A firm that fits out engineering-college laboratories needs a small wireless bomb-disposal rover with a lifting arm and a wire cutter. Students use it to practise remote handling on dummy devices, indoors on hard, dry floors. The operator drives it from their own phone's browser, without an app, and watches the jaws on the screen. Mechanism and wiring must stay in view, because they are part of the lesson. A technician must be able to change batteries and boards on the bench. Each college adds its own accessories, which bolt to 4 mm holes on a 12 mm grid.

Students will pick the rover up by its arm, and they will run the arm motors until they stall. A load must stay up and stay gripped when the power goes off.

The maker is a small robotics workshop that assembles and solders by hand. It has no budget for dedicated tooling.

| Need | Target or limit |
|---|---|
| Volume | 50 a year |
| Floor area, arm in any position | 450 x 260 mm |
| Rover's mass | 2.5 kg at most |
| Dummy part | 100 g, up to 35 mm wide, set down on a 200 mm shelf |
| Wire to cut | 0.25 mm² copper (about 50 N), upright, 20 mm above the floor |
| Speed on a level floor | 0.15 m/s |
| Clearance over loose leads | 12 mm |
| Running time | 1 h |
| Recharge | overnight, 14 h, from 230 V, double insulated |
| Works cost with charger | 200 euros |

# The design

**What the lesson asks of the arm**

The shoulder sets the hardest load. I estimate arm and gripper at 0.52 kg, still to be weighed. With the 100 g part, and all of it counted at the fingertips 178 mm from the shoulder, the torque is 0.62 × 9.81 × 0.178 = 1.1 N m. Picking up a 2.35 kg rover at the wrist, 78 mm out, gives 23 × 0.078 = 1.8 N m. A stalled motor may exceed both, so the joint has to survive its own motor.

A two-joint arm would keep the gripper level, but it needs another motor, another driver channel and another moving harness. At 200 euros I take one joint and a fixed wrist. A straight wrist fails: the gripper would meet the deck's front edge with the cutter's points still about 31 mm up. I bend the wrist 83 degrees. With the arm plates 29 degrees above level, the gripper then points 54 degrees down in front of the deck, and the cutter's points stop 6 mm above the floor. At the top of the 91-degree travel the finger pads are about 275 mm up. At 215 mm, just above the shelf, they are still about 65 mm in front of the deck.

**Holding without power**

A 60 rpm, 12 V gearmotor is rated at 0.2 N m. A spur pair of 6:1 would lift the load but could run back when switched off. A single-start worm on a 29-tooth wheel holds: its lead angle is 4.8 degrees, and at an assumed efficiency of 25 % it can't be driven backwards. It gives 0.2 × 29 × 0.25 = 1.45 N m rated. With 2 V lost in the driver, stall gives 2.4 N m.

That stall torque decides the shoulder's joints. A 2.5 mm spring pin holds the wheel on a 6 mm shaft. At each end a 2.98 mm hardened shank in a 3 mm reamed hole drives a hub, and two more drive the arm plate. Two lugs folded from the base's far wall end the travel. There are no limit switches: a stalled motor draws (12 − 2) / 22 ohms = 0.45 A, and its driver channel carries 0.6 A.

The base is four 12 mm acetal posts with 1.2 mm steel walls, 62.4 mm square. Tabs on the rear wall sit in notches of the side walls, so the worm's centre distance doesn't depend on screw clearance. The posts stand on the deck's 12 mm grid, four pitches apart. With an even number of rows, that puts the base 6 mm off the deck's middle.

When the shoulder stalls on its lower stop, its worm is pushed outward with 2.4 / 0.0181 = 133 N, too much for a small gearbox. A brass M4 screw in a 2.5 mm steel bar therefore bears on the worm's end bolt. The bar rests against the front posts, and its ends sit in slots of the side walls, which also carry the shaft.

**One motor for grip and cut**

Pivoting jaws would squeeze a wide part out, so each finger rides on a 40 mm parallelogram of links. One worm lies between two wheels, which keeps the fingers in step. They open to 42.6 mm.

A separate cutter motor would cost a fifth channel. Instead the fingertips carry the handles of a small cutter, and closing the fingers closes the blades. This takes a slower motor in the same case, 30 rpm and 0.72 N m at stall. With a more cautious 2.6 V lost in the driver, and a tenth in the pivots, each blade gets 1.27 N m, so the points, 22 mm from the pivot, press with 1.27 / 0.022 = 58 N. The blades are 1.5 mm tool steel, hardened and ground flat. They can also cut a student's finger, and their pivot moves about 27 mm forward as they close. A clear guard, fixed to the gripper, must cover that whole stroke and admit a wire but no finger; its room above the floor and over a gripped part has to be worked out.

At stall the two wheels take 0.6 × 29 × 0.25 = 4.35 N m, which at the 18.1 mm pitch radius pushes the worm along its shaft with 240 N. I don't trust a small gearbox with that in the outward direction. A brass M4 screw in a block on the front pillars therefore bears on the worm's end bolt. Inward thrust goes through a steel shim to the motor's nose.

**Four wheels, two motors**

Four driven wheels would turn better, but with the arm they need six driver channels and a third driver board. Two driven rear wheels and two idlers need four channels, one motor on each. With the weight evenly shared and friction of 1, a tyre slips at 2.5 × 9.81 / 4 × 0.035 = 0.21 N m at the mass limit. That is just above the motor's rated 0.2 but well below the 0.33 it gives at stall behind the driver.

The drive gearbox has a radius of 18.5 mm. Stock 70 mm wheels leave 16.5 mm under it; 60 mm wheels would leave 11.5 and miss the limit.

The batteries' centre sits 22 mm behind the rear axle to balance the arm. Arm and load, all counted at the fingertips, pull with 0.62 kg × 160 mm = 99 kg mm about the front axle. The batteries (0.54 × 142) and the rear wheels with their motors (0.28 × 120) answer with 110.

The deck is 1 mm steel with four folded brackets welded under it. For plastic parts I rule out moulding: even a 3,000-euro mould would add 60 euros to each of the first year's rovers. Sheet is laser-cut; bushes, worms and worm wheels are turned from rod, the worm wheels then hobbed; fingers and hubs are milled from plate.

**Power and wires in plain sight**

Six sealed 4 V, 1 Ah lead-acid blocks make 12 V and 2 Ah. A lithium pack would be lighter but needs cell protection and a matched charger, and the mass limit allows this much lead. A 3 A fuse sits close to the pack, ahead of the switch; with all four motors stalled the rover draws 2.1 A. A dropped tool could still short the blocks ahead of that fuse and burn someone. Each string therefore has a 3 A fuse of its own between its second and third block, the links and the fuses' leads run in clear sleeves, and a bead of glue closes in each soldered tab.

A Wi-Fi camera module on the gripper looks at the cutter, serves the web page and passes commands to the controller by two wires. A step-down module on the arm gives it 5 V. The wires to the arm cross the shoulder in free loops. The rear motors' leads pass through grommets in the deck.

The charger is a bought 15 V AC adapter and a regulator board limited to 0.2 A. An open transformer, with only a wrap over its mains winding, wouldn't be double insulated, so the adapter is a closed, double-insulated one with its mains cord moulded on. Two ribs on the rover's plug pass only in the socket's keyways, so it can't be joined the wrong way round.

**Putting it together**

Brackets are welded on and the deck is coated. The base is built on the bench round its motor and shaft, and its thrust screw is set before the front wall goes on. Then it is screwed up from below. Drive motors, idlers and wheels follow. The gripper is a second bench assembly; dots on its wheels set both cranks in time. It goes between the arm plates on four bolts with dowels round them. Batteries, boards and wiring come last. They are held by hot-melt glue and foam tape, which peel off for service; only the camera is set in silicone, which has to be cut.

**Check against the brief**

- Volume: 50 a year is about one a week, without dedicated moulds or press tools; the hours of hand work have to be worked out.
- Floor area: met. It is 232 mm wide, and about 395 long with the cutter at full reach and the hanging charge plug counted.
- Mass: missed with the pack that the running time needs. The rover is estimated at 2.35 kg with its present pack, but the larger one makes 2.55, before the guard and the stronger shoulder. Weight must come off elsewhere, or a lighter kind of battery has to be worked out; then to be weighed.
- Dummy part: met for weight, height and width, with two limits. The cutter's pivot nut hangs in front of the fingers, so a part must enter below it, on the lower 7.6 mm of the 12 mm pads. The gripper also turns with the arm, so a part picked up near the floor reaches the shelf tilted by about 60 degrees. Setting it down level is missed: the wrist needs a levelling link and also a longer arm, because it must then rise the full 200 mm and now rises only about 51. The firm has still to be asked whether the part may land tilted instead.
- Wire: to be tested. The points press with 58 N at stall against 50, but with only 37 at the motor's rated torque. The blades also slope about 50 degrees down there, so an upright wire is cut on the slant and takes about 50 / cos 50° = 78 N, more than the points give: missed there. At rated torque it must lie within 0.81 / 78 = 0.010 m of the pivot, and the guard must lead it there. The blades close sideways, so a wire lying across the rover isn't cut.
- Speed: 0.18 m/s without load; to be tested on the floor.
- Clearance: met, 16.5 mm with the gripper raised.
- Running time: 24 Wh against 18 W gives 1.3 h at rated capacity. Small lead-acid blocks give only about 60 % at this rate, or 0.8 h: missed. The pack must grow to about 1.1 × 18 / 0.6 = 33 Wh, a tenth over the need. In lead that adds 0.2 kg and breaks the mass limit, so the pack has to be worked out together with the rover's weight, and then be tested.
- Recharge: 2 Ah at 0.2 A takes 10 h, about 12 with losses. The larger pack's 2.75 Ah would take 16.5 h and miss the limit, so the charger must then give 0.3 A, for 11 h, from an adapter and fuse chosen to match. These times count full current to the end, but it tapers at the charger's 13.7 V limit; the true time has to be worked out from the batteries' charging curve, then tested. Double insulation is met by the closed adapter: only its 15 V side reaches the open board.
- Phone control: browser only, with the camera on the jaws; the link is to be tested.
- Power off: both worms hold by their lead angle if friction in the greased teeth stays above cos 20° × tan 4.8° = 0.08; to be tested under vibration. A worm that creeps needs a smaller lead angle.
- Picking up: to be tested at the wrist. At the 2.5 kg limit the shoulder's joints hold, with 24.5 × 0.078 = 1.9 N m against the 2.4 they are sized for, and the lift pulls the worm outward on its thrust screw with 105 N. Missed farther out: held more than about 98 mm from the shoulder, the rover's weight exceeds the 2.4 N m. The shoulder's joints and gearing must take a hold at the fingertips, 24.5 × 0.178 = 4.4 N m, with a margin, and its thrust screw and bar about 240 N.
- Stalling: the shoulder's pins and shanks are sized for it. The plastic gear teeth, with 133 N at the shoulder and 120 N on each finger wheel, have still to be calculated; how well the thrust screws keep the worms' outward thrust off the gearmotors, and how the motors stand the heat of a long stall, is to be tested.
- Visibility and service: met on the bench; there are no covers. Changing a battery also means unsoldering its links.
- Accessories: met. The deck has the grid, with at least ten holes free beside the arm's base; pack and boards cover others.
- Cost: not costed; parts and hours, with all the changes named here, have to be priced before release. Two idlers, the fixed wrist, the shared cutter drive and stock motors serve it.

Some weak spots remain. The fingertips stop 31 mm above the floor, so a low part can't be picked up; the firm must say how low its dummies are, and the fingers must reach the lowest. The rover turns slowly on grippy floors, because the rear tyres must scrub sideways.
The model that follows doesn't have the guard, the stronger shoulder, or the larger pack with its 0.3 A charger. I won't release it without them, nor before the firm has answered on tilted parts and low dummies.

design.py (build123d, millimetres) builds the pieces and their assembly, and ends with product, the parts list, where each made piece names the folder of its shop programs. Its other words: bodies: what moves as one, the first standing still; joins: how the copies of a body hold; joints: a tree, each at 0 in the pose drawn; holds_by: the pair that keeps a setting, or hand, or load; stops: copies that meet at the end of a range; loops: pins that close a linkage; couples: gears, screws, belts and cables; rolls: how it runs on the floor; cables: drawn only; order: each copy with the way it comes from, and how far; show: about six seconds of the product at work; along: threaded on before the wire is fixed; beside: lies by the product; yearly: how many are made in a year; spec: the ratings, loads, sizes and flows of such a product; drives: what moves each axis; tools: tool points with their payload. Part 1 of 3:

FILE: design.py
"""Wi-Fi bomb-disposal rover: skid-steered deck, worm-driven lifting arm, parallel gripper with a wire cutter, and its charger."""
from math import acos, asin, atan, atan2, cos, degrees, pi, radians, sin, sqrt, tan

from build123d import *


# ---- Common sizes
SHEET = 1.2  # all black sheet
BEND_R = 1.2
BORE = 6  # of wheels, worms and hubs
JOURNAL = 5.95  # what runs in that bore
M3, M3_CORE, M3_CLOSE, M3_CLEAR = 3, 2.5, 3.2, 3.4
WASHER_D, WASHER_T, NUT_H, NUT_AF, HEAD_H = 7, 0.5, 2.4, 5.5, 2
RUNNING_BORE = 6.1  # of the acetal bushes; a pressed one closes by half its press
LEAD_IN, SMALL_EDGE = 0.4, 0.3
PLAY, END_PLAY = 0.2, 0.5

# ---- Deck and wheel brackets
DECK_L, DECK_W, DECK_T, DECK_Z = 244, 146, 1, 75
GRID, GRID_HOLE = 12, 4
GRID_COLUMNS, GRID_ROWS, END_HOLES_X, END_HOLES = 12, 8, 100, 6
GROMMETS = [(4.5 * GRID, 3.5 * GRID), (5.5 * GRID, 3.5 * GRID)]  # behind the pack
GROMMET_SEAT, GROMMET_BORE, GROMMET_D, GROMMET_LIP = 6.5, 4, 9.5, 1.5
CARD_L, CARD_W, CARD_T, CARD_AT = 89, 51, 0.3, (-75, -59.2)
WHEELBASE = 120
BRACKET_Y, BRACKET_W, BRACKET_DROP, BRACKET_CORNER = 71, 55, 57, 5
BRACKET_FLANGE = 18  # spot-welded under the deck
BRACKET_HOLE, BRACKET_RING_R, BRACKET_RING_HOLES, BRACKET_GRID = 3, 14, 8, (38, 15)

# ---- Centre-shaft gearmotor, 12 V: M14 x 1 nose, 6 mm shaft with a flat
GEARBOX_D, GEARBOX_L, CAN_D, CAN_L = 37, 21, 28, 19.5
NOSE_D, NOSE_PITCH, NOSE_L, NOSE_HOLE = 14, 1, 10, 14.2
SHAFT_D, SHAFT_L, SHAFT_FLAT, FLAT_L = 5.96, 32, 2.4, 21
MOTOR_TAB_Y, MOTOR_TAB_W, MOTOR_TAB_H = 9, 2.8, 2.5
END_CAP_L, END_BOSS_D, END_BOSS_H, GEARBOX_LID_L = 2.5, 8, 1.5, 3
SHAFT_TAP = 8  # M3 in the shaft's end
MOTOR_RPM, MOTOR_RATED, MOTOR_STALL = 60, 0.2, 0.4  # rear wheels and shoulder
SLOW_RPM, SLOW_RATED, SLOW_STALL = 30, 0.36, 0.72  # gripper: the same case and winding with one more spur stage
SUPPLY_VOLTS, DRIVER_DROP = 12, 2

# ---- Stock 70 x 20 robot wheel; z runs outward from the hub's inner end
TYRE_D, CARCASS_D, RIM_D, LIP_D, LIP_T = 70, 66.6, 64, 66, 1
HUB_Y, HUB_D, RIM_FROM, RIM_TO, WEB_TO, WHEEL_WALL = 84, 16, 11, 32, 25, 2
INSERT_D, INSERT_PROUD = 9, 0.3  # the steel bush that is moulded into the hub
INSERT_COLLAR_D, INSERT_COLLAR_L, HUB_SCREW_Z, DRAFT = 12, 10, 5.5, 1  # the hub screw's thread is in the bush's collar
RIBS, RIB_T, RIB_H, RIB_LINE = 6, 1.2, 5, 0.3  # behind the web; on its face each shows as a fine line
TYRE_W = RIM_TO - RIM_FROM - 2 * LIP_T
LUGS, LUG_W, LUG_SLANT = 22, 6, 5
AXLE_Z = TYRE_D / 2
HUB_FROM = HUB_Y - BRACKET_Y + DECK_T  # measured, like a motor's shaft, from the bracket's inner face

# ---- Idler of a front wheel: a bush with a round boss outside the bracket, and an axle that turns in it
IDLER_BOSS_D, IDLER_BOSS_H, IDLER_BOSS_EDGE = 21, 8, 1
IDLER_NOSE, IDLER_FLATS = HUB_FROM - DECK_T - PLAY, 12  # the nose reaches the wheel's hub and takes a spanner
IDLER_SHANK, IDLER_PILOT, IDLER_RELIEF, IDLER_RELIEF_D = 12, 0.8, 2, 12.6  # threaded like a motor's nose, for the same steel nut
CLIP_D, CLIP_T, CLIP_GROOVE_D, CLIP_GROOVE_W, CLIP_LAND = 9, 0.7, 4, 0.75, 2  # DIN 6799 size 4
CLIP_Z = DECK_T - IDLER_SHANK - PLAY - CLIP_GROOVE_W
IDLER_FROM, IDLER_FLAT_FROM = CLIP_Z - CLIP_LAND, HUB_FROM + 1

# ---- Worm gearing, the same at shoulder and gripper
MODULE, TEETH, PRESSURE, BACKLASH = 1.25, 29, 20, 0.15
WORM_D = 15  # single start, right hand
PITCH_R, WORM_LEAD = MODULE * TEETH / 2, pi * MODULE
HELIX = degrees(atan(MODULE / WORM_D))
CENTRES = PITCH_R + WORM_D / 2
GEAR_W, GEAR_HUB_D = 12.4, 13
WORM_AT, WORM_HUB_D, WORM_HUB_L, WORM_NECK, WORM_L = 10.5, 20, 6.5, 5.5, 33
WORM_TIP_D, WORM_ROOT_D = WORM_D + 2 * MODULE, WORM_D - 2.5 * MODULE
WORM_GROOVE = WORM_LEAD / 2 - 2.5 * MODULE * tan(radians(PRESSURE)) + 0.1  # width at the root
WORM_NECK_D = WORM_ROOT_D - 0.2
WORM_PHASE, WORM_CHAMFER, GRUB_Z, GRUB_L = 10.5, 2, 3.3, 8
WORM_SEAT = SHAFT_L - WORM_AT  # an end screw clamps the bore's floor to the shaft
SHIM_D, SHIM_T = 12, WORM_AT - NOSE_L  # DIN 988; it passes the worm's inward thrust to the motor's nose
MARK_D, MARK_DEPTH, MARK_RADII = 2, 0.6, (14, 11)  # timing dots under a finger wheel
WORM_EFFICIENCY = 0.25

# ---- Arm base: four posts on the deck's grid, and four walls
BASE_X, BASE_Y, POST_AT, POST_W, POST_H = -3.5 * GRID, -0.5 * GRID, 2 * GRID, 12, 56
BASE_Z = DECK_Z + WASHER_T
BASE_IN = POST_AT + POST_W / 2
BASE_OUT = BASE_IN + SHEET
WALL_H, WALL_CORNER, MOTOR_H = 61.5, 2, 19.5
SIDE_SCREWS, SIDE_SPARES, END_SCREWS = (19.5, 43.5), (10.5, 31.5), (12.5, 36.5)
POST_TAP = 7.5
SHOULDER_H = MOTOR_H + CENTRES
BUSH_D, BUSH_PRESS, BUSH_L, BUSH_FLANGE_D = 11, 0.09, 4.2, 13
TAB_AT, TAB_H, TAB_PLAY = 21, 28, 0.15  # the rear wall's tabs sit in notches of the side walls and fix the worm's centre distance
THRUST_BAR_T, THRUST_BAR_W, THRUST_BAR_TAB, LIFT_SCREW_L = 2.5, 16, 10, 10  # the stalled shoulder pushes its worm forward with 133 N

# ---- Arm; x runs along it from the shoulder, y to its upper edge
ARM_ANGLE, ARM_W, ARM_IN = 35, 37, 35.3
ARM_OUT = ARM_IN + SHEET
ARM_KNEE, ARM_TIP, ARM_CHIN, ARM_SPARE = 81, (92, -7), 63, (78, 8.5)
BUSH_FLANGE_T = ARM_IN - BASE_OUT - END_PLAY
ARM_HUB_D, ARM_HUB_T, LOBE_AT, LOBE_R, LOBE_ANGLE = 17, 9, 10, 5, 115
POCKET_AF, POCKET_R, POCKET_DEPTH = 5.1, 0.55, 3  # for an ISO 4032 M2.5 nut
SHOULDER_HUB_L = 12
# The stalled shoulder's 2.4 N m passes through a spring pin and plain, hardened shanks, all in reamed holes:
# 9 MPa on the worm wheel's acetal and 520 in its pin; 15 MPa on an arm hub and 250 in its cross screw, if that hub takes it all.
PIN_HUB_D, PIN_HUB_L = 22, 7  # on the worm wheel's far side
GEAR_PIN_D, GEAR_PIN_BORE, GEAR_PIN_PRESS = 2.5, 1.3, 0.03  # ISO 8748, 2.7 across when free; its coils are drawn as one wall
GEAR_PIN_Z = (GEAR_W + PIN_HUB_L) / 2
CROSS_SCREW_Z = ARM_OUT + ARM_HUB_T / 2
FITTED_HOLE, FITTED_D, FITTED_THREAD, FITTED_PITCH, FITTED_THREAD_L = 3, 2.98, 2.5, 0.45, 5  # the hubs' screws are shoulder screws
CROSS_SHANK_L, HUB_SHANK_L, ARM_HUB_FLATS = 16, 6, 16.5  # the cross screw's nut lies under the hub
LIFT_RANGE = [-6, 85]  # at its lowest the points of the shut cutter are 6 mm above the floor; sag and tolerances take 5 at most
STOP_W, STOP_RELIEF, STOP_REACH = 16, 1.5, ARM_OUT - BASE_IN + 1  # two lugs on the far wall meet the arm plate's edges
STOP_TOPS = [SHOULDER_H + (BASE_IN * sin(radians(ARM_ANGLE + lift)) - ARM_W / 2) / abs(cos(radians(ARM_ANGLE + lift))) for lift in LIFT_RANGE]

# ---- Gripper; x runs forward from the motor's face, y to the near side, z through the upper plate
WRIST_AT, WRIST_ANGLE = (77.5, -11.5), 83
SPACER_D, SPACER_BORE, SPACER_L = 9, 6.2, (GEAR_W - PLAY) / 2
LINK_TOP = GEAR_W / 2 + SHEET
PLATE_IN = LINK_TOP + GEAR_W / 2 + PLAY
PLATE_OUT = PLATE_IN + SHEET
PLATE_HALF, PLATE_WAIST, PLATE_L, PLATE_NOSE = 34.5, 38, 73, 13
WALL_HALF = ARM_IN - SHEET - BEND_R
EAR_L, EAR_W, BOLT_X, BOLT_Z = 11.5, 22, -6, 6.5  # ears behind the arm plates
DOWEL_HOLE, DOWEL_D, DOWEL_BORE, DOWEL_L = 4, 3.98, 3.1, 2 * SHEET - PLAY  # a hollow dowel round each wrist bolt fixes the wrist within 0.2 degrees
FOOT_TAB_Y, FOOT_TAB_W, FOOT_SLOT_PLAY, FOOT_LAND = 26, 8, 0.25, 3  # the motor wall's foot is tabbed into the lower plate
WINDOWS = [(30, 22), (44, 20)]
WINDOW_W = 6
CRANK_AT, ROCKER_AT, STAY_AT = (34, CENTRES), (66, 10), (10, 19)
PILLAR_TAP, PILLAR_FLAT, PILLAR_FLAT_L = 8, 2.4, 6  # the flat holds it while it is screwed on
# Cutting pulls the worm forward with up to 240 N: a brass screw, in a block on the inner links' pillars, is set against its end bolt and locked.
THRUST_BLOCK_W, THRUST_BLOCK_L = 12, 30
M4, M4_CORE, M4_PITCH, THRUST_SCREW_L, THRUST_GAP = 4, 3.3, 0.7, 30, 0.05
THRUST_TIP_X = WORM_AT + WORM_L + WASHER_T + HEAD_H + THRUST_GAP
LINK_L, LINK_ANGLE, LINK_SCREW_R = 40, 19, 12
OUTER_EYE_D, OUTER_END_D, INNER_EYE_D, INNER_W = 19, 9, 10.5, 8
SLEEVE_HOLE, SLEEVE_D = 5, 4.94
FINGER_T, FINGER_R, FINGER_TIP, FINGER_FACE = 12, 6, 9, 4
FINGER_HEEL = (CRANK_AT[0] - ROCKER_AT[0], CRANK_AT[1] - ROCKER_AT[1])
FINGER_PIN = (26, -13)
LINK_OPEN = 45  # the inner links' tails meet here, before the cutter reaches dead centre
LINK_SHUT = degrees(asin((FINGER_FACE - FINGER_PIN[1] - ROCKER_AT[1]) / LINK_L))  # the fingers meet, with the blades crossed by 5 degrees
GRIP_RANGE = [LINK_SHUT - LINK_ANGLE, LINK_OPEN - LINK_ANGLE]

# ---- Wire cutter; x runs along a cutting edge from the pivot
# It is for hook-up wire that stands clear of the floor: 0.25 mm2 of copper takes 50 N, and 0.5 mm2 takes 100.
# With 2.6 V lost in the driver and a tenth in the pivots, each blade gets 1.27 N m at stall and 0.81 at the motor's rated torque:
# 180 and 115 N at the throat (7 from the pivot), 90 and 58 N at mid-edge, 58 and 37 N at the points.
BLADE_T, BLADE_L, BLADE_W, BLADE_TIP_W, BLADE_JOINT_R, BLADE_OPEN = 1.5, 22, 5.2, 1.4, 5.5, 10.5
HANDLE_L, HANDLE_TAIL, HANDLE_W, HANDLE_EYE_D, HANDLE_HOLE = 27.5, 18, 6.5, 8.5, 4.6
BEVEL, BEVEL_FROM = 35, 6
BLADE_BUSH_D, BLADE_BUSH_L, BLADE_FLANGE_D, BLADE_FLANGE_T = 4.4, 3.2, 6.5, 1.55
BUSH_SEAT_Z = FINGER_T / 2 + WASHER_T  # each bush stands on a steel washer
SHEAR_Z = BUSH_SEAT_Z + BLADE_BUSH_L / 2
LINK_RUN = (LINK_L * cos(radians(LINK_ANGLE)), LINK_L * sin(radians(LINK_ANGLE)))
KNUCKLE_AT = (ROCKER_AT[0] + LINK_RUN[0], ROCKER_AT[1] + LINK_RUN[1])
PIN_AT = (KNUCKLE_AT[0] + FINGER_PIN[0], KNUCKLE_AT[1] + FINGER_PIN[1])
CUTTER_X = PIN_AT[0] + sqrt(HANDLE_L**2 - PIN_AT[1] ** 2)
HANDLE_ANGLE = 180 + BLADE_OPEN - degrees(asin(PIN_AT[1] / HANDLE_L))

# ---- Electrics
BLOCK_T = 6
CAMERA_BLOCK_W, CAMERA_BLOCK_H, CAMERA_TILT = 20, 24, 10
CAMERA_BLOCK_X, CAMERA_BLOCK_Y = BLOCK_T / 2 + 0.3, -1  # toward the far side, clear of the serial plug
CAMERA_W, CAMERA_L, CAMERA_SHIELD, CAMERA_T, CAMERA_RISE = 27, 40.5, 2.8, 1.2, 1.8
HEADER = 2.54  # standard pin header pitch
HEADER_PIN, SOCKET, CAMERA_ROW, CAMERA_PIN_1 = 0.64, 0.62, 4.5 * HEADER, 15.5
POWER_ROW = ["IO4", "IO2", "IO14", "IO15", "IO13", "IO12", "GND", "5V"]  # the ESP32-CAM's pins, from the aerial to the card slot
SERIAL_ROW = ["GND", "U0T", "U0R", "VCC", "GND", "IO0", "IO16", "3V3"]
CAMERA_PLUG_W, CAMERA_PLUG_L, PLUG_H = 3.4, 9, 16.5
CONVERTER_L, CONVERTER_W, CONVERTER_T, CONVERTER_AT = 43, 21, 1.4, (17.5, 24.8)
CONVERTER_BLOCK_L, CONVERTER_BLOCK_W = 26, 9
CAP_D, CAP_H, CAP_X, CONVERTER_PAD_Y = 8, 10, 17, 7
BEAD_R, BEAD_H, CAMERA_FILLET_R, PACK_FILLET_L = 4.2, 3.5, 6, 58  # hot-melt glue
DAB_AT, DAB_H, DAB_WAY = (20, -36), 5, 3.4  # it holds the arm driver's supply pair to the deck
CELL_W, CELL_L, CELL_H, CELL_R, PACK_AT = 22, 33, 60, 4, (82, -3)
CELL_TAB, CELL_WELL, CELL_TAB_H = (5, -9), 1, 4
PCB_T, TAPE_L, TAPE_W, TAPE_T = 1.6, 22, 4, 3  # foam tape under the boards
CONTROLLER_SIZE, CONTROLLER_AT = (54, 58), (19, 46)
CONTROLLER_PLUGS = {"wheels": (-17, 24), "arm": (1, 24), "serial": (-12, -2)}
CONTROLLER_TAPES = [(-10, 18), (-10, -26), (14, -26)]
DRIVER_SIZE, ARM_DRIVER_AT = (42, 42), (-21, 110)
WHEEL_DRIVER_AT = (82, 105)  # behind the pack
DRIVER_LOGIC, DRIVER_FEED, TERMINAL_Y, TERMINAL_PITCH = (17.5, -3), (17.5, -16), 15, 5
DRIVER_SUPPLY_X, DRIVER_MOTOR_X = -16, -2
DRIVER_TAPES = [(-2, 9.5), (-2, -18.5)]
SWITCH_AT, SWITCH_TRAVEL, SLIDER_W = (15, 131), 4, 3
SWITCH_BODY, LUG_PITCH, LUG_L = (13, 7, 6), 4.7, 3
FUSE_AT, FUSE_D, FUSE_L = (-3, 100), 10, 38  # for a 5 x 20 fuse, on the pack's rear face
STRING_FUSE_D, STRING_FUSE_L, STRING_LEAD = 2.4, 7, 1.6  # one in each string, in place of a link; its leads are sleeved
CHARGE_PLUG_SIZE, KEY_RIB, KEY_RIB_L = (12, 5.6, 4.8), 0.8, 8  # polarised 2.54 mm crimp housing with two ribs
KEY_RIB_Y = (CHARGE_PLUG_SIZE[1] - KEY_RIB) / 2
SOCKET_WALL = 0.8
CHARGER_SIZE, CHARGER_AT, CHARGER_TURN = (38, 52), (270, 30), -5
CHARGER_INPUT, CHARGER_OUTPUT, WIRE_PITCH = (-11, -17), (-13, 18), 4.6
SOLDER_TAILS = 1.1  # the charger's board lies on them
CORD_T, CORD_X, CORD_Z = 3.2, 3, -15  # the adapter's sheathed mains cord
MAINS_PLUG_H, MAINS_PIN_D, MAINS_PIN_L, MAINS_PIN_PITCH = 14, 4, 17, 19
ADAPTER_SIZE, ADAPTER_AT, ADAPTER_TURN, ADAPTER_OUT_X = (56, 46, 42), (227, -17), -15, -5

ON_FLOOR = (Align.CENTER, Align.CENTER, Align.MIN)
HANGING = (Align.CENTER, Align.CENTER, Align.MAX)


def polar(radius, angle):
    return radius * cos(radians(angle)), radius * sin(radians(angle))


def both_sides(*points):
    return [(x, side * y) for x, y in points for side in (1, -1)]


def end_edges(part):
    """The round edges on a turned piece's two end faces."""
    rounds = part.edges().filter_by(GeomType.CIRCLE).group_by(Axis.Z)
    return rounds[0] + rounds[-1]


# ---- Chassis
def make_deck():
    with BuildPart() as deck:
        with BuildSketch():
            RectangleRounded(DECK_L, DECK_W, 1)
            with GridLocations(GRID, GRID, GRID_COLUMNS, GRID_ROWS):
                Circle(GRID_HOLE / 2, mode=Mode.SUBTRACT)
            with GridLocations(2 * END_HOLES_X, GRID, 2, END_HOLES):
                Circle(GRID_HOLE / 2, mode=Mode.SUBTRACT)
            with Locations(GROMMETS):
                Circle(GROMMET_SEAT / 2, mode=Mode.SUBTRACT)
        extrude(amount=DECK_T)
    return deck.part


def make_card():
    with BuildPart() as card:
        with BuildSketch():
            Rectangle(CARD_L, CARD_W)
        extrude(amount=CARD_T)
    return card.part


BRACKET_TOP = DECK_Z - DECK_T - AXLE_Z


def make_wheel_bracket():
    """The axle hole is the origin; the flange points inward, along -z."""
    foot = BRACKET_TOP - BRACKET_DROP
    with BuildPart() as bracket:
        with BuildSketch(Plane.YZ) as section:
            Polygon((foot, 0), (BRACKET_TOP - DECK_T, 0), (BRACKET_TOP - DECK_T, DECK_T - BRACKET_FLANGE), (BRACKET_TOP, DECK_T - BRACKET_FLANGE), (BRACKET_TOP, DECK_T), (foot, DECK_T), align=None)
            fillet(section.vertices().sort_by_distance((BRACKET_TOP - DECK_T, 0))[0], BEND_R)
            fillet(section.vertices().sort_by_distance((BRACKET_TOP, DECK_T))[0], BEND_R + DECK_T)
        extrude(amount=BRACKET_W / 2, both=True)
        fillet(bracket.edges().filter_by(Axis.Z).group_by(Axis.Y)[0], BRACKET_CORNER)
        Hole(NOSE_HOLE / 2)
        with PolarLocations(BRACKET_RING_R, BRACKET_RING_HOLES):
            Hole(BRACKET_HOLE / 2)
        with GridLocations(*BRACKET_GRID, 2, 2):
            Hole(BRACKET_HOLE / 2)
    return bracket.part


def make_idler_bush():
    """The boss bears on the bracket at z = 0; the threaded shank points inward, along +z."""
    with BuildPart() as bush:
        Cylinder(NOSE_D / 2, IDLER_SHANK, align=ON_FLOOR)
        chamfer(bush.edges().group_by(Axis.Z)[-1], (NOSE_D - IDLER_RELIEF_D) / 2)
        with BuildSketch(Plane.XY.offset(IDLER_PILOT)):
            Circle(NOSE_D)
            Circle(IDLER_RELIEF_D / 2, mode=Mode.SUBTRACT)
        extrude(amount=IDLER_RELIEF, mode=Mode.SUBTRACT)
        Cylinder(IDLER_BOSS_D / 2, IDLER_BOSS_H, align=HANGING)
        chamfer(bush.edges().group_by(Axis.Z)[0], IDLER_BOSS_EDGE)
        with BuildSketch():
            Circle(NOSE_D / 2)
            Rectangle(IDLER_FLATS, 2 * NOSE_D, mode=Mode.INTERSECT)
        extrude(amount=-IDLER_NOSE)
        with Locations(Plane.XY.offset(IDLER_SHANK), Plane.XY.reverse().offset(IDLER_NOSE)):
            CounterSinkHole(RUNNING_BORE / 2, RUNNING_BORE / 2 + LEAD_IN, counter_sink_angle=90)
    return bush.part


def make_idler_axle():
    """It stands out as far as a motor's shaft, with the same flat for the wheel's screw."""
    with BuildPart() as axle:
        with Locations((0, 0, IDLER_FROM)):
            Cylinder(JOURNAL / 2, SHAFT_L - IDLER_FROM, align=ON_FLOOR)
        chamfer(end_edges(axle), LEAD_IN)
        with BuildSketch(Plane.XY.offset(CLIP_Z)):
            Circle(BORE)
            Circle(CLIP_GROOVE_D / 2, mode=Mode.SUBTRACT)
        extrude(amount=CLIP_GROOVE_W, mode=Mode.SUBTRACT)
        with Locations((SHAFT_FLAT, 0, IDLER_FLAT_FROM)):
            Box(BORE, BORE, SHAFT_L, align=(Align.MIN, Align.CENTER, Align.MIN), mode=Mode.SUBTRACT)
    return axle.part


# ---- Worm gearing
def make_worm():
    root, tip = WORM_ROOT_D / 2, WORM_TIP_D / 2
    flare = (tip + 0.2 - root) * tan(radians(PRESSURE))
    with BuildPart() as groove:
        with BuildSketch(Plane.XZ):
            Polygon((root, -WORM_GROOVE / 2), (tip + 0.2, -WORM_GROOVE / 2 - flare), (tip + 0.2, WORM_GROOVE / 2 + flare), (root, WORM_GROOVE / 2), align=None)
        sweep(path=Edge.make_helix(WORM_LEAD, WORM_LEAD, root), is_frenet=True)
    start = WORM_HUB_L + WORM_NECK
    with BuildPart() as worm:
        with Locations((0, 0, start)):
            Cylinder(tip, WORM_L - start, align=ON_FLOOR)
        chamfer(end_edges(worm), WORM_CHAMFER)
        for turn in range(-1, 7):
            with Locations((0, 0, WORM_PHASE + turn * WORM_LEAD)):
                add(groove.part, mode=Mode.SUBTRACT)
        Cylinder(WORM_NECK_D / 2, start, align=ON_FLOOR)
        Cylinder(WORM_HUB_D / 2, WORM_HUB_L, align=ON_FLOOR)
        with Locations(Plane.XY.reverse()):
            CounterBoreHole(M3_CLOSE / 2, BORE / 2, WORM_SEAT)
        chamfer(worm.edges().filter_by(GeomType.CIRCLE).group_by(Axis.Z)[0], LEAD_IN)
        with BuildSketch(Plane.YZ):
            with Locations((0, GRUB_Z)):
                Circle(M3 / 2)
        extrude(amount=WORM_HUB_D, mode=Mode.SUBTRACT)
    return worm.part


def toothed_rim():
    """Involute teeth on the worm's lead angle; in the middle plane a tooth stands on +x."""
    base, root, tip = PITCH_R * cos(radians(PRESSURE)), PITCH_R - 1.25 * MODULE, PITCH_R + MODULE
    twist = degrees(GEAR_W * tan(radians(HELIX)) / PITCH_R)

    def half_tooth(radius):
        roll = acos(min(base / radius, 1))
        return degrees((WORM_LEAD / 2 - BACKLASH) / (2 * PITCH_R) + tan(radians(PRESSURE)) - radians(PRESSURE) - tan(roll) + roll)

    with BuildSketch(Plane.XY.offset(-GEAR_W / 2)) as outline:
        with BuildLine():
            for k in range(TEETH):
                middle, step = k * 360 / TEETH - twist / 2, 360 / TEETH
                rising = [polar(r, middle - half_tooth(r)) for r in (root, PITCH_R, tip)]
                falling = [polar(r, middle + half_tooth(r)) for r in (tip, PITCH_R, root)]
                ThreePointArc(*rising)
                Line(rising[-1], falling[0])
                ThreePointArc(*falling)
                Line(falling[-1], polar(root, middle + step - half_tooth(root)))
        make_face()
    return Solid.extrude_linear_with_rotation(outline.sketch.face(), (0, 0, 0), (0, 0, GEAR_W), twist)


def make_shoulder_wheel():
    with BuildPart() as wheel:
        Cylinder(GEAR_HUB_D / 2, GEAR_W / 2 + SHOULDER_HUB_L, align=HANGING)
        Cylinder(PIN_HUB_D / 2, GEAR_W / 2 + PIN_HUB_L, align=ON_FLOOR)
        add(toothed_rim())
        Hole(BORE / 2)
        chamfer(end_edges(wheel), LEAD_IN)
        with BuildSketch(Plane.YZ):
            with Locations((0, GEAR_PIN_Z)):
                Circle(GEAR_PIN_D / 2)
        extrude(amount=PIN_HUB_D, both=True, mode=Mode.SUBTRACT)
    return wheel.part


TIMING_DOTS = [polar(MARK_RADII[0], -90 - LINK_ANGLE), *[polar(r, LINK_ANGLE - 90) for r in MARK_RADII]]


def make_finger_wheel():
    """One link hole lies under a tooth and one under a gap, so the same wheel meshes on both sides of the worm.
    It is in time when one dot faces the worm on the near side, and two on the far side."""
    with BuildPart() as wheel:
        Cylinder(GEAR_HUB_D / 2, 2 * (PLATE_IN - PLAY))
        add(toothed_rim())
        Hole(BORE / 2)
        chamfer(end_edges(wheel), LEAD_IN)
        with PolarLocations(LINK_SCREW_R, 2):
            Hole(M3_CLOSE / 2)
        with Locations([(x, y, -GEAR_W / 2) for x, y in TIMING_DOTS]):
            Cylinder(MARK_D / 2, MARK_DEPTH, align=ON_FLOOR, mode=Mode.SUBTRACT)
    return wheel.part


# ---- Arm base
def make_corner_post():
    with BuildPart() as post:
        Box(POST_W, POST_W, POST_H, align=ON_FLOOR)
        for plane, heights in ((Plane.XZ, SIDE_SCREWS), (Plane.YZ, END_SCREWS)):
            with BuildSketch(plane):
                with Locations([(0, h) for h in heights]):
                    Circle(M3 / 2)
            extrude(amount=POST_W, both=True, mode=Mode.SUBTRACT)
        with Locations(Plane.XY.offset(POST_H), Plane.XY.reverse()):
            Hole(M3 / 2, POST_TAP)
            Hole(M3_CORE / 2, POST_TAP + 1.5)
    return post.part


def wall_sketch(half, height, rows, bore=None):
    with BuildSketch() as wall:
        RectangleRounded(2 * half, height, WALL_CORNER, align=(Align.CENTER, Align.MIN))
        with Locations([(side * POST_AT, h) for h in rows for side in (1, -1)]):
            Circle(M3_CLEAR / 2, mode=Mode.SUBTRACT)
        if bore:
            with Locations((0, bore[0])):
                Circle(bore[1] / 2, mode=Mode.SUBTRACT)
    return wall.sketch


def side_wall_sketch(rear):
    """`rear` is the sign of x at the rear edge; the floor of the notch there butts on the rear wall's tab and squares the wall."""
    with BuildSketch() as wall:
        add(wall_sketch(BASE_OUT, WALL_H, SIDE_SCREWS + SIDE_SPARES, (SHOULDER_H, BUSH_D)))
        with Locations((rear * BASE_OUT, TAB_AT)):
            Rectangle(2 * SHEET, TAB_H + TAB_PLAY, mode=Mode.SUBTRACT)
        with Locations((-rear * (POST_AT - (POST_W + THRUST_BAR_T + TAB_PLAY) / 2), MOTOR_H)):
            Rectangle(THRUST_BAR_T + TAB_PLAY, THRUST_BAR_TAB + TAB_PLAY, mode=Mode.SUBTRACT)  # slot for the thrust bar
    return wall.sketch


def make_side_wall():
    with BuildPart() as wall:
        extrude(side_wall_sketch(1), amount=SHEET)
    return wall.part


STOP_BEND = BASE_IN - BEND_R
STOP_ROOT = STOP_BEND - SHEET / 2
STOPS = [(side, top - STOP_W / 2) for side, top in zip((1, -1), STOP_TOPS)]  # front and rear: the sign of x, and the lug's middle height


def far_side_wall_sketch():
    with BuildSketch() as wall:
        add(side_wall_sketch(-1))
        with Locations([(side * BASE_OUT, height) for side, height in STOPS]):
            Rectangle(2 * (BASE_OUT - STOP_ROOT), STOP_W + 2 * STOP_RELIEF, mode=Mode.SUBTRACT)
    return wall.sketch


def make_far_side_wall():
    """Its two lugs are folded outward and end the arm's travel."""
    with BuildPart() as wall:
        extrude(far_side_wall_sketch(), amount=SHEET)
        for side, height in STOPS:
            with BuildSketch(Plane.XZ.offset(-height)) as lug:
                corners = [(STOP_ROOT, 0), (BASE_OUT, 0), (BASE_OUT, STOP_REACH), (BASE_IN, STOP_REACH), (BASE_IN, SHEET), (STOP_ROOT, SHEET)]
                Polygon(*[(side * x, z) for x, z in corners[::side]], align=None)
                fillet(lug.vertices().sort_by_distance((side * BASE_IN, SHEET))[0], BEND_R)
                fillet(lug.vertices().sort_by_distance((side * BASE_OUT, 0))[0], BEND_R + SHEET)
            extrude(amount=STOP_W / 2, both=True)
    return wall.part


def make_rear_wall():
    with BuildPart() as wall:
        with BuildSketch():
            with Locations((0, TAB_AT)):
                Rectangle(2 * BASE_OUT, TAB_H)
            add(wall_sketch(BASE_IN - PLAY, WALL_H, ()))
            with Locations([(side * POST_AT, h) for h in END_SCREWS for side in (1, -1)]):
                Circle(M3_CLEAR / 2, mode=Mode.SUBTRACT)
            with Locations((0, MOTOR_H)):
                Circle(NOSE_HOLE / 2, mode=Mode.SUBTRACT)
        extrude(amount=SHEET)
    return wall.part


def make_front_wall():
    with BuildPart() as wall:
        extrude(wall_sketch(BASE_IN - PLAY, POST_H, END_SCREWS), amount=SHEET)
    return wall.part


def make_thrust_bar():
    """It carries the shoulder's thrust screw; its ends sit in slots of the side walls, and the front posts back it."""
    with BuildPart() as bar:
        with BuildSketch():
            Rectangle(2 * (BASE_IN - PLAY), THRUST_BAR_W)
            Rectangle(2 * BASE_OUT, THRUST_BAR_TAB)
            Circle(M4 / 2, mode=Mode.SUBTRACT)
        extrude(amount=THRUST_BAR_T)
    return bar.part


def make_shoulder_bush():
    with BuildPart() as bush:
        Cylinder(BUSH_FLANGE_D / 2, BUSH_FLANGE_T, align=HANGING)
        Cylinder((BUSH_D + BUSH_PRESS) / 2, BUSH_L, align=ON_FLOOR)
        Hole(RUNNING_BORE / 2)
        chamfer(end_edges(bush), LEAD_IN)
    return bush.part


# ---- Arm
def make_shoulder_shaft():
    with BuildPart() as shaft:
        Cylinder(JOURNAL / 2, 2 * (ARM_OUT + ARM_HUB_T))
        chamfer(end_edges(shaft), LEAD_IN)
        with BuildSketch(Plane.YZ):
            with Locations(both_sides((0, CROSS_SCREW_Z))):
                Circle(FITTED_HOLE / 2)
            with Locations((0, GEAR_PIN_Z)):
                Circle(GEAR_PIN_D / 2)
        extrude(amount=BORE, both=True, mode=Mode.SUBTRACT)
    return shaft.part


def make_arm_hub():
    with BuildPart() as hub:
        with BuildSketch() as outline:
            SlotCenterToCenter(2 * LOBE_AT, 2 * LOBE_R, rotation=90)
            Circle(ARM_HUB_D / 2)
            fillet(outline.vertices().filter_by(lambda v: 1 < abs(v.Y) < LOBE_AT - 1), 3.5)
            Rectangle(ARM_HUB_FLATS, 4 * LOBE_AT, mode=Mode.INTERSECT)  # seats for the cross screw's head and nut
        extrude(amount=ARM_HUB_T)
        with Locations(hub.faces().sort_by(Axis.Z)[-1]):
            CounterSinkHole(BORE / 2, BORE / 2 + LEAD_IN, counter_sink_angle=90)
        with Locations(both_sides((0, LOBE_AT))):
            Hole(FITTED_HOLE / 2)
        with BuildSketch(Plane.XY.offset(ARM_HUB_T)) as pockets:
            with Locations(both_sides((0, LOBE_AT))):
                RegularPolygon(POCKET_AF / 2, 6, major_radius=False)
            fillet(pockets.vertices(), POCKET_R)
        extrude(amount=-POCKET_DEPTH, mode=Mode.SUBTRACT)
        with BuildSketch(Plane.YZ):
            with Locations((0, ARM_HUB_T / 2)):
                Circle(FITTED_HOLE / 2)
        extrude(amount=ARM_HUB_D, both=True, mode=Mode.SUBTRACT)
    return hub.part


WRIST = Location((*WRIST_AT, 0), (0, 0, -WRIST_ANGLE)) * Rot(-90, 0, 0)
WRIST_HOLES = [(WRIST * Pos(BOLT_X, 0, z)).position for z in (BOLT_Z, -BOLT_Z)]


def make_arm_plate():
    half = ARM_W / 2
    with BuildPart() as plate:
        with BuildSketch() as outline:
            with BuildLine():
                Polyline((0, -half), (ARM_CHIN, -half), ARM_TIP, (ARM_KNEE, half), (0, half))
                ThreePointArc((0, half), (-half, 0), (0, -half))
            make_face()
            fillet(outline.vertices().filter_by(lambda v: v.X > half), WALL_CORNER)
            Circle(SPACER_BORE / 2, mode=Mode.SUBTRACT)
            with PolarLocations(LOBE_AT, 2, LOBE_ANGLE):
                Circle(FITTED_HOLE / 2, mode=Mode.SUBTRACT)
            with Locations(ARM_SPARE):
                Circle(M3_CLEAR / 2, mode=Mode.SUBTRACT)
            with Locations([(at.X, at.Y) for at in WRIST_HOLES]):
                Circle(DOWEL_HOLE / 2, mode=Mode.SUBTRACT)
        extrude(amount=SHEET)
    return plate.part


def make_wrist_dowel():
    with BuildPart() as dowel:
        Cylinder(DOWEL_D / 2, DOWEL_L, align=ON_FLOOR)
        chamfer(dowel.edges().group_by(Axis.Z)[-1], PLAY)
        Hole(DOWEL_BORE / 2)
    return dowel.part


# ---- Gripper
def gripper_plate_sketch(start, windows=()):
    side = [(start, WALL_HALF), (STAY_AT[0], PLATE_HALF), (PLATE_WAIST, PLATE_HALF), (PLATE_L, PLATE_NOSE)]
    with BuildSketch() as plate:
        Polygon(*[(x, -y) for x, y in side], *side[::-1], align=None)
        fillet(plate.vertices().filter_by(lambda v: v.X > STAY_AT[0] + 1), 4)
        with Locations(both_sides(CRANK_AT, ROCKER_AT, STAY_AT)):
            Circle(M3_CLOSE / 2, mode=Mode.SUBTRACT)
        for x, length in windows:
            with Locations((x, 0)):
                SlotOverall(length, WINDOW_W, rotation=90, mode=Mode.SUBTRACT)
    return plate.sketch


WALL_TOP, WALL_FOOT = PLATE_IN - BEND_R, 0.5 - PLATE_IN


def make_gripper_frame():
    """One blank: the motor wall, the upper plate folded forward, and two ears folded back."""
    outer = BEND_R + SHEET
    with BuildPart() as frame:
        with BuildSketch(Plane.XZ) as section:
            Polygon((0, WALL_FOOT), (SHEET, WALL_FOOT), (SHEET, PLATE_IN), (outer + 1, PLATE_IN), (outer + 1, PLATE_OUT), (0, PLATE_OUT), align=None)
            fillet(section.vertices().sort_by_distance((SHEET, PLATE_IN))[0], BEND_R)
            fillet(section.vertices().sort_by_distance((0, PLATE_OUT))[0], outer)
        extrude(amount=WALL_HALF, both=True)
        extrude(Plane.XY.offset(PLATE_IN) * gripper_plate_sketch(outer + 1, WINDOWS), amount=SHEET)
        with Locations([(SHEET / 2, side * FOOT_TAB_Y, WALL_FOOT) for side in (1, -1)]):
            Box(SHEET, FOOT_TAB_W, PLATE_OUT + WALL_FOOT, align=HANGING)
        with BuildSketch() as ears:
            Polygon((0, WALL_HALF - 1), (SHEET, WALL_HALF - 1), (SHEET, ARM_IN), (-EAR_L, ARM_IN), (-EAR_L, ARM_IN - SHEET), (0, ARM_IN - SHEET), align=None)
            fillet(ears.vertices().sort_by_distance((0, ARM_IN - SHEET))[0], BEND_R)
            fillet(ears.vertices().sort_by_distance((SHEET, ARM_IN))[0], outer)
            mirror(about=Plane.XZ)
        extrude(amount=EAR_W / 2, both=True)
        with BuildSketch(Plane.YZ):
            Circle(NOSE_HOLE / 2)
        extrude(amount=outer, both=True, mode=Mode.SUBTRACT)
        with BuildSketch(Plane.XZ):
            with Locations(both_sides((BOLT_X, BOLT_Z))):
                Circle(DOWEL_HOLE / 2)
        extrude(amount=ARM_OUT, both=True, mode=Mode.SUBTRACT)
    return frame.part


def make_gripper_plate():
    with BuildPart() as plate:
        with BuildSketch() as outline:
            add(gripper_plate_sketch(0))
            with Locations(both_sides((0, FOOT_TAB_Y))):
                Rectangle(FOOT_LAND, 2 * (WALL_HALF - FOOT_TAB_Y), align=(Align.MAX, Align.CENTER))
            fillet(outline.vertices().group_by(Axis.X)[0], 1)
            with Locations(both_sides((SHEET / 2, FOOT_TAB_Y))):
                Rectangle(SHEET + FOOT_SLOT_PLAY, FOOT_TAB_W + END_PLAY, mode=Mode.SUBTRACT)
        extrude(amount=SHEET)
    return plate.part


def make_pillar():
    with BuildPart() as pillar:
        Cylinder(JOURNAL / 2, 2 * PLATE_IN)
        chamfer(end_edges(pillar), SMALL_EDGE)
        with Locations(Plane.XY.offset(PLATE_IN), Plane.XY.reverse().offset(PLATE_IN)):
            Hole(M3 / 2, PILLAR_TAP)
            Hole(M3_CORE / 2, PILLAR_TAP + 2)
        with Locations((PILLAR_FLAT, 0, 0)):
            Box(BORE, BORE, PILLAR_FLAT_L, align=(Align.MIN, Align.CENTER, Align.CENTER), mode=Mode.SUBTRACT)
    return pillar.part


def make_link_spacer():
    with BuildPart() as spacer:
        Cylinder(SPACER_D / 2, SPACER_L, align=ON_FLOOR)
        Hole(SPACER_BORE / 2)
        chamfer(end_edges(spacer).filter_by(lambda e: e.radius < SPACER_D / 2 - PLAY), SMALL_EDGE)
    return spacer.part


def make_thrust_block():
    """It bridges the two front pillars, keeps the upper and lower inner links apart, and carries the thrust screw."""
    with BuildPart() as block:
        Box(THRUST_BLOCK_W, THRUST_BLOCK_L, THRUST_BLOCK_W)
        with Locations([(0, side * ROCKER_AT[1], THRUST_BLOCK_W / 2) for side in (1, -1)]):
            CounterSinkHole(SPACER_BORE / 2, SPACER_BORE / 2 + LEAD_IN, counter_sink_angle=90)
        with Locations(Plane.YZ):
            Hole(M4 / 2)
    return block.part


def make_pivot_sleeve():
    with BuildPart() as sleeve:
        Cylinder(SLEEVE_D / 2, GEAR_W)
        chamfer(end_edges(sleeve), SMALL_EDGE)
        Hole(M3_CLOSE / 2)
    return sleeve.part


def link_sketch(eye, end, holes):
    """A strip as wide as its small end, with a larger eye at the origin."""
    with BuildSketch() as link:
        with Locations((LINK_L / 2, 0)):
            SlotCenterToCenter(LINK_L, end)
        Circle(eye / 2)
        fillet(link.vertices().filter_by(lambda v: 0 < v.X < eye and abs(v.Y) > 1), eye / 2)
        for x, d in holes:
            with Locations((x, 0)):
                Circle(d / 2, mode=Mode.SUBTRACT)
    return link.sketch


def make_outer_link():
    with BuildPart() as link:
        extrude(link_sketch(OUTER_EYE_D, OUTER_END_D, [(0, GEAR_HUB_D + PLAY), (LINK_SCREW_R, M3_CLOSE), (LINK_L, M3_CLOSE)]), amount=SHEET)
    return link.part


def make_inner_link():
    """With the gripper open, one slope of the pointed tail lies on the middle line, against the other side's."""
    tip = ROCKER_AT[1] / sin(radians(LINK_OPEN))
    root = tip - INNER_W / 2 / tan(radians(LINK_OPEN))
    with BuildPart() as link:
        with BuildSketch() as outline:
            add(link_sketch(INNER_EYE_D, INNER_W, [(LINK_L, M3_CLOSE)]))
            Polygon((0, INNER_W / 2), (-root, INNER_W / 2), (-tip, 0), (-root, -INNER_W / 2), (0, -INNER_W / 2), align=None)
            fillet(outline.vertices().sort_by(Axis.X)[0], 1)
            Circle(SPACER_BORE / 2, mode=Mode.SUBTRACT)
        extrude(amount=SHEET)
    return link.part


def make_finger():
    """A slanted bar from the outer link's pivot; its gripping face lies along x."""
    slant = degrees(atan2(-FINGER_HEEL[1], -FINGER_HEEL[0]))
    face, tip = FINGER_PIN[1] - FINGER_FACE, FINGER_PIN[0] + FINGER_TIP
    with BuildPart() as finger:
        with BuildSketch() as outline:
            SlotCenterPoint((0, 0), FINGER_HEEL, 2 * FINGER_R)
            Rectangle(2 * tip, 2 * FINGER_R, rotation=slant, align=(Align.MIN, Align.CENTER))
            with Locations((tip, face)):
                Rectangle(4 * tip, 4 * tip, align=(Align.MAX, Align.MIN), mode=Mode.INTERSECT)
            fillet(outline.vertices().group_by(Axis.X)[-1], 1.5)
            with Locations((0, 0), FINGER_HEEL):
                Circle(SLEEVE_HOLE / 2, mode=Mode.SUBTRACT)
            with Locations(FINGER_PIN):
                Circle(M3_CLOSE / 2, mode=Mode.SUBTRACT)
        extrude(amount=FINGER_T / 2, both=True)
    return finger.part


def blade_sketch():
    with BuildSketch() as blade:
        Circle(BLADE_JOINT_R)
        Polygon((0, 0), (0, -BLADE_W), (BEVEL_FROM + 2, -BLADE_W), (BLADE_L, -BLADE_TIP_W), (BLADE_L, 0), align=None)
        SlotCenterPoint(polar((HANDLE_L + HANDLE_TAIL) / 2, HANDLE_ANGLE), (0, 0), HANDLE_W)
        with Locations(polar(HANDLE_L, HANDLE_ANGLE)):
            Circle(HANDLE_EYE_D / 2)
        spine = Edge.make_line((0, 0), polar(HANDLE_L + HANDLE_EYE_D, HANDLE_ANGLE))
        fillet(blade.vertices().filter_by(lambda v: v.X < 0 and abs(v.distance_to(spine) - HANDLE_W / 2) < 0.01), 3)
        Circle(M3_CLOSE / 2, mode=Mode.SUBTRACT)
        with Locations(polar(HANDLE_L, HANDLE_ANGLE)):
            Circle(HANDLE_HOLE / 2, mode=Mode.SUBTRACT)
    return blade.sketch


def make_blade():
    """The shear face is z = 0, ground flat after hardening; the two halves of the cutter are alike."""
    with BuildPart() as blade:
        extrude(blade_sketch(), amount=BLADE_T)
        with BuildSketch(Plane.YZ.offset(BEVEL_FROM)):
            Polygon((0, 0), (0, BLADE_T), (-BLADE_T / tan(radians(BEVEL)), BLADE_T), align=None)
        extrude(amount=BLADE_L, mode=Mode.SUBTRACT)
    return blade.part


def make_blade_bush():
    with BuildPart() as bush:
        Cylinder(BLADE_FLANGE_D / 2, BLADE_FLANGE_T, align=ON_FLOOR)
        Cylinder(BLADE_BUSH_D / 2, BLADE_BUSH_L, align=ON_FLOOR)
        Hole(M3_CLOSE / 2)
    return bush.part


# ---- Blocks and boards
def make_camera_block():
    """Its foot is mitred, so that the camera leans toward the cutter."""
    mitre = BLOCK_T / 2 * tan(radians(CAMERA_TILT))
    with BuildPart() as block:
        with BuildSketch(Plane.XZ):
            Polygon((-BLOCK_T / 2, -mitre), (BLOCK_T / 2, mitre), (BLOCK_T / 2, CAMERA_BLOCK_H), (-BLOCK_T / 2, CAMERA_BLOCK_H), align=None)
        extrude(amount=CAMERA_BLOCK_W / 2, both=True)
    return block.part


def make_converter_block():
    with BuildPart() as block:
        Box(CONVERTER_BLOCK_L, CONVERTER_BLOCK_W, BLOCK_T, align=ON_FLOOR)
    return block.part


def bare_board(size):
    with BuildPart() as board:
        Box(*size, PCB_T, align=ON_FLOOR)
    return board.part


def make_controller_board():
    return bare_board(CONTROLLER_SIZE)


def make_driver_board():
    return bare_board(DRIVER_SIZE)


def make_charger_board():
    return bare_board(CHARGER_SIZE)


# ---- Bought parts
def make_gearmotor():
    """The mounting face is z = 0."""
    back = -GEARBOX_L - CAN_L
    with BuildPart() as motor:
        Cylinder(GEARBOX_D / 2, GEARBOX_L, align=HANGING)
        fillet(end_edges(motor), 1.5)
        with BuildSketch(Plane.XY.offset(-GEARBOX_LID_L)):
            Circle(GEARBOX_D)
            Circle(GEARBOX_D / 2 - SMALL_EDGE, mode=Mode.SUBTRACT)
        extrude(amount=LEAD_IN, mode=Mode.SUBTRACT)  # seam of the gearbox's lid
        Cylinder(CAN_D / 2, -back, align=HANGING)
        fillet(motor.edges().group_by(Axis.Z)[0], 0.8)
        with Locations((0, 0, back + END_CAP_L)):
            Torus(CAN_D / 2, 0.3, mode=Mode.SUBTRACT)  # seam of the end cap
            with PolarLocations(CAN_D / 2, 2, 135):
                Box(1.4, 3.5, 4, mode=Mode.SUBTRACT)  # the can's lugs, pressed into the cap
        with Locations((0, 0, back)):
            Cylinder(END_BOSS_D / 2, END_BOSS_H, align=HANGING)
            with Locations(both_sides((0, MOTOR_TAB_Y))):
                Box(MOTOR_TAB_W, 0.5, MOTOR_TAB_H, align=HANGING)
        Cylinder(NOSE_D / 2, NOSE_L, align=ON_FLOOR)
        Cylinder(BORE / 2, NOSE_L, align=ON_FLOOR, mode=Mode.SUBTRACT)
    return motor.part


def make_gripper_motor():
    return make_gearmotor()


def make_gripper_motor_shaft():
    return make_motor_shaft()


def make_motor_shaft():
    with BuildPart() as shaft:
        Cylinder(SHAFT_D / 2, SHAFT_L, align=ON_FLOOR)
        chamfer(shaft.edges().group_by(Axis.Z)[-1], LEAD_IN)
        with Locations((SHAFT_FLAT, 0, SHAFT_L - FLAT_L)):
            Box(BORE, BORE, SHAFT_L, align=(Align.MIN, Align.CENTER, Align.MIN), mode=Mode.SUBTRACT)
        with Locations((0, 0, SHAFT_L)):
            Hole(M3 / 2, SHAFT_TAP)
    return shaft.part


def hub_screw_hole(d):
    with BuildSketch(Plane.YZ) as hole:
        with Locations((0, HUB_SCREW_Z)):
            Circle(d / 2)
    return hole.sketch


def make_wheel():
    web_from, inside = WEB_TO - WHEEL_WALL, RIM_D / 2 - WHEEL_WALL
    slope = tan(radians(DRAFT))
    with BuildPart() as wheel:
        with BuildSketch(Plane.XZ) as section:
            Polygon(
                (0, 0), (HUB_D / 2 - web_from * slope, 0), (HUB_D / 2, web_from), (inside, web_from),
                (inside + (web_from - RIM_FROM) * slope, RIM_FROM), (LIP_D / 2, RIM_FROM),
                (LIP_D / 2, RIM_TO), (RIM_D / 2 - LIP_T, RIM_TO), (inside, WEB_TO), (0, WEB_TO), align=None)
            for corner, radius in (((inside, WEB_TO), WHEEL_WALL), ((inside, web_from), WHEEL_WALL / 4), ((HUB_D / 2, web_from), WHEEL_WALL / 4)):
                fillet(section.vertices().sort_by_distance(corner)[0], radius)
            with Locations((RIM_D / 2, RIM_FROM + LIP_T)):
                Rectangle(LIP_D - RIM_D, TYRE_W, align=Align.MIN, mode=Mode.SUBTRACT)
        revolve(axis=Axis.Z)
        with Locations((0, 0, web_from)):
            with PolarLocations((HUB_D / 2 + inside) / 2, RIBS, 180 / RIBS):
                Box(inside - HUB_D / 2 + 2, RIB_T, RIB_H, align=HANGING)
        with Locations((0, 0, WEB_TO)):
            with PolarLocations(inside / 2, RIBS, 180 / RIBS):
                Box(inside - INSERT_D - WHEEL_WALL, RIB_T / 2, RIB_LINE, align=ON_FLOOR)
        with Locations(Plane.XY.reverse()):
            CounterBoreHole(INSERT_D / 2, INSERT_COLLAR_D / 2, INSERT_COLLAR_L)
        extrude(hub_screw_hole(M3_CLOSE), amount=HUB_D, mode=Mode.SUBTRACT)
    return wheel.part


def make_wheel_insert():
    """The screw's push on the shaft's flat is closed in this steel ring, so none of it reaches the plastic."""
    with BuildPart() as insert:
        Cylinder(INSERT_COLLAR_D / 2, INSERT_COLLAR_L, align=ON_FLOOR)
        Cylinder(INSERT_D / 2, WEB_TO + INSERT_PROUD, align=ON_FLOOR)
        with Locations(Plane.XY.reverse()):
            CounterSinkHole(BORE / 2, BORE / 2 + LEAD_IN, counter_sink_angle=90)
        extrude(hub_screw_hole(M3), amount=HUB_D, mode=Mode.SUBTRACT)
    return insert.part

def make_tyre():
    """Two staggered rows of slanted lugs make the chevrons."""
    with BuildPart() as tyre:
        Cylinder(CARCASS_D / 2, TYRE_W)
        for row, stagger in ((1, 0), (-1, 0.5)):
            with BuildSketch(*[Plane.YZ.rotated((0, 0, (k + stagger) * 360 / LUGS)).offset(RIM_D / 2) for k in range(LUGS)]):
                root, tip = LUG_SLANT / 2, -LUG_SLANT / 2
                corners = [(root - LUG_W / 2, 0), (root + LUG_W / 2, 0), (tip + LUG_W / 2, row * TYRE_W / 2), (tip - LUG_W / 2, row * TYRE_W / 2)]
                Polygon(*corners[::row], align=None)
            extrude(amount=TYRE_D - RIM_D)
        Cylinder(TYRE_D / 2, 2 * TYRE_W, mode=Mode.INTERSECT)
        Hole(RIM_D / 2)
    return tyre.part


def make_screw(length, washer=0, shank=M3):
    """ISO 1207 slotted cheese head, M3; `washer` is the thickness of a captive one, which then bears on the work."""
    with BuildPart() as screw:
        Cylinder(2.75, washer + HEAD_H, align=ON_FLOOR)
        fillet(screw.edges().group_by(Axis.Z)[-1], 0.4)
        if washer:
            Cylinder(WASHER_D / 2, washer, align=ON_FLOOR)
        Cylinder(shank / 2, length - washer, align=HANGING)
        with Locations((0, 0, washer + HEAD_H)):
            Box(6, 0.8, 0.85, rotation=(0, 0, 50), align=HANGING, mode=Mode.SUBTRACT)
    return screw.part


def make_fitted_screw(length):
    with BuildPart() as screw:
        add(make_screw(length, shank=FITTED_D))
        chamfer(screw.edges().group_by(Axis.Z)[0], PLAY)
        Cylinder(FITTED_THREAD / 2, length + FITTED_THREAD_L, align=HANGING)
    return screw.part


def make_gear_pin():
    with BuildPart() as pin:
        Cylinder((GEAR_PIN_D + GEAR_PIN_PRESS) / 2, PIN_HUB_D)
        chamfer(end_edges(pin), SMALL_EDGE)
        Hole(GEAR_PIN_BORE / 2)
    return pin.part


def make_thrust_screw(length=THRUST_SCREW_L):
    with BuildPart() as screw:
        Cylinder(M4 / 2, length, align=HANGING)
        chamfer(end_edges(screw), LEAD_IN)
        Box(2 * M4, 0.6, 1.4, align=HANGING, mode=Mode.SUBTRACT)
    return screw.part


def make_idler_clip():
    with BuildPart() as clip:
        with BuildSketch():
            Circle(CLIP_D / 2)
            Circle(CLIP_GROOVE_D / 2, mode=Mode.SUBTRACT)
            Rectangle(CLIP_D, 0.85 * CLIP_GROOVE_D, align=(Align.MIN, Align.CENTER), mode=Mode.SUBTRACT)
        extrude(amount=CLIP_T)
    return clip.part


def hexagon(across_flats, height):
    with BuildPart() as blank:
        Cylinder(across_flats / sqrt(3) + 0.01, height, align=ON_FLOOR)
        chamfer(end_edges(blank), across_flats * 0.06)
        with BuildSketch():
            RegularPolygon(across_flats / 2, 6, major_radius=False)
        extrude(amount=height, mode=Mode.INTERSECT)
    return blank.part


def make_nut(thread=M3, across_flats=NUT_AF, height=NUT_H, collar=0):
    with BuildPart() as nut:
        add(hexagon(across_flats, height))
        if collar:
            with Locations((0, 0, height)):
                Cone(0.47 * across_flats, 0.4 * across_flats, collar, align=ON_FLOOR)
        Hole(thread / 2)
    return nut.part


def make_bolt(length):
    with BuildPart() as bolt:
        add(hexagon(NUT_AF, HEAD_H))
        Cylinder(M3 / 2, length, align=HANGING)
    return bolt.part


def make_washer(outside=WASHER_D, bore=M3_CLOSE, thickness=WASHER_T):
    with BuildPart() as washer:
        Cylinder(outside / 2, thickness, align=ON_FLOOR)
        Hole(bore / 2)
    return washer.part


def make_set_screw():
    with BuildPart() as screw:
        Cylinder(M3 / 2, GRUB_L, align=HANGING)
        with BuildSketch():
            RegularPolygon(0.75, 6, major_radius=False)
        extrude(amount=-2, mode=Mode.SUBTRACT)
    return screw.part


def make_battery():
    with BuildPart() as battery:
        with BuildSketch():
            RectangleRounded(CELL_W, CELL_L, CELL_R)
        extrude(amount=CELL_H)
        chamfer(battery.edges().group_by(Axis.Z)[-1], 0.5)
        with BuildSketch(Plane.XY.offset(CELL_H)):
            with Locations((0, CELL_TAB[1])):
                RectangleRounded(CELL_W - 3, 10, 3)
        extrude(amount=-CELL_WELL, mode=Mode.SUBTRACT)
        with BuildSketch(Plane.XY.offset(CELL_H)):
            with Locations((0, 6)):
                RectangleRounded(CELL_W - 5, 15, 2)
                RectangleRounded(CELL_W - 6, 14, 1.5, mode=Mode.SUBTRACT)  # seam of the vent lid
        extrude(amount=-0.5, mode=Mode.SUBTRACT)
        with Locations([(side * CELL_TAB[0], CELL_TAB[1], CELL_H - CELL_WELL) for side in (1, -1)]):
            Box(0.5, 3, CELL_TAB_H, align=ON_FLOOR)
    return battery.part


def make_terminal_seal():
    """A bead of hot-melt glue round a soldered tab."""
    with BuildPart() as seal:
        Cylinder(BEAD_R, BEAD_H, align=ON_FLOOR)
        fillet(seal.edges().group_by(Axis.Z)[-1], 2.4)
        Box(0.5, 3, CELL_TAB_H, align=ON_FLOOR, mode=Mode.SUBTRACT)
    return seal.part


def make_motor_seal():
    """Glue over the whole end cap, heaped round the two tabs."""
    with BuildPart() as seal:
        Cylinder(CAN_D / 2 - 0.5, END_BOSS_H + 0.5, align=ON_FLOOR)
        fillet(seal.edges().group_by(Axis.Z)[-1], END_BOSS_H)
        with Locations(both_sides((0, MOTOR_TAB_Y))):
            Cylinder(BEAD_R - 1, BEAD_H, align=ON_FLOOR)
        fillet(seal.edges().group_by(Axis.Z)[-1], 1.2)
        Cylinder(END_BOSS_D / 2, END_BOSS_H, align=ON_FLOOR, mode=Mode.SUBTRACT)
        with Locations(both_sides((0, MOTOR_TAB_Y))):
            Box(MOTOR_TAB_W, 2, BEAD_H, align=ON_FLOOR, mode=Mode.SUBTRACT)
    return seal.part


def make_converter_seal():
    """Glue over one end of the converter and the two wires that are soldered there."""
    with BuildPart() as seal:
        with BuildSketch():
            with Locations((CONVERTER_L / 2 + 0.5, 0)):
                SlotOverall(CONVERTER_W - 0.4, 2 * BEAD_H, rotation=90)
        extrude(amount=CONVERTER_T + BEAD_H)
        fillet(seal.edges().group_by(Axis.Z)[-1], 2.4)
        Box(CONVERTER_L, CONVERTER_W, CONVERTER_T, align=ON_FLOOR, mode=Mode.SUBTRACT)
        with Locations((CAP_X, 0)):
            Cylinder(CAP_D / 2, CAP_H, align=ON_FLOOR, mode=Mode.SUBTRACT)
        with BuildSketch(Plane.YZ.offset(CONVERTER_L / 2 - 1)):
            with Locations([(side * CONVERTER_PAD_Y, CONVERTER_T + 0.3) for side in (1, -1)]):
                Circle(1)
        extrude(amount=2 * BEAD_H, mode=Mode.SUBTRACT)
    return seal.part


BLOCK_ON_GRIPPER = Location((CAMERA_BLOCK_X, CAMERA_BLOCK_Y, PLATE_OUT), (0, CAMERA_TILT, 0))


def make_camera_fillet():
    """Glue between the back of the camera block and the gearbox, which props the block; in the gripper's frame."""
    with BuildPart() as bead:
        with Locations((0, CAMERA_BLOCK_Y, GEARBOX_D / 2 - 1)):
            Cylinder(CAMERA_FILLET_R, CAMERA_BLOCK_W, rotation=(90, 0, 0))
        fillet(bead.edges().filter_by(GeomType.CIRCLE), CAMERA_FILLET_R - 2)
        with Locations(BLOCK_ON_GRIPPER * Pos(-BLOCK_T / 2, 0, 0)):
            Box(GEARBOX_D, GEARBOX_D, GEARBOX_D, align=(Align.MIN, Align.CENTER, Align.CENTER), mode=Mode.SUBTRACT)
        with BuildSketch(Plane.YZ):
            Circle(GEARBOX_D / 2)
        extrude(amount=GEARBOX_L, both=True, mode=Mode.SUBTRACT)
    return bead.part


def glue_fillet(length, radius):
    """A bead in the corner between the faces z = 0 and x = 0."""
    with BuildPart() as bead:
        Cylinder(radius, length, rotation=(90, 0, 0))
        fillet(bead.edges().filter_by(GeomType.CIRCLE), radius - 1)
        Box(length, length, length, align=(Align.MIN, Align.CENTER, Align.MIN), mode=Mode.INTERSECT)
    return bead.part
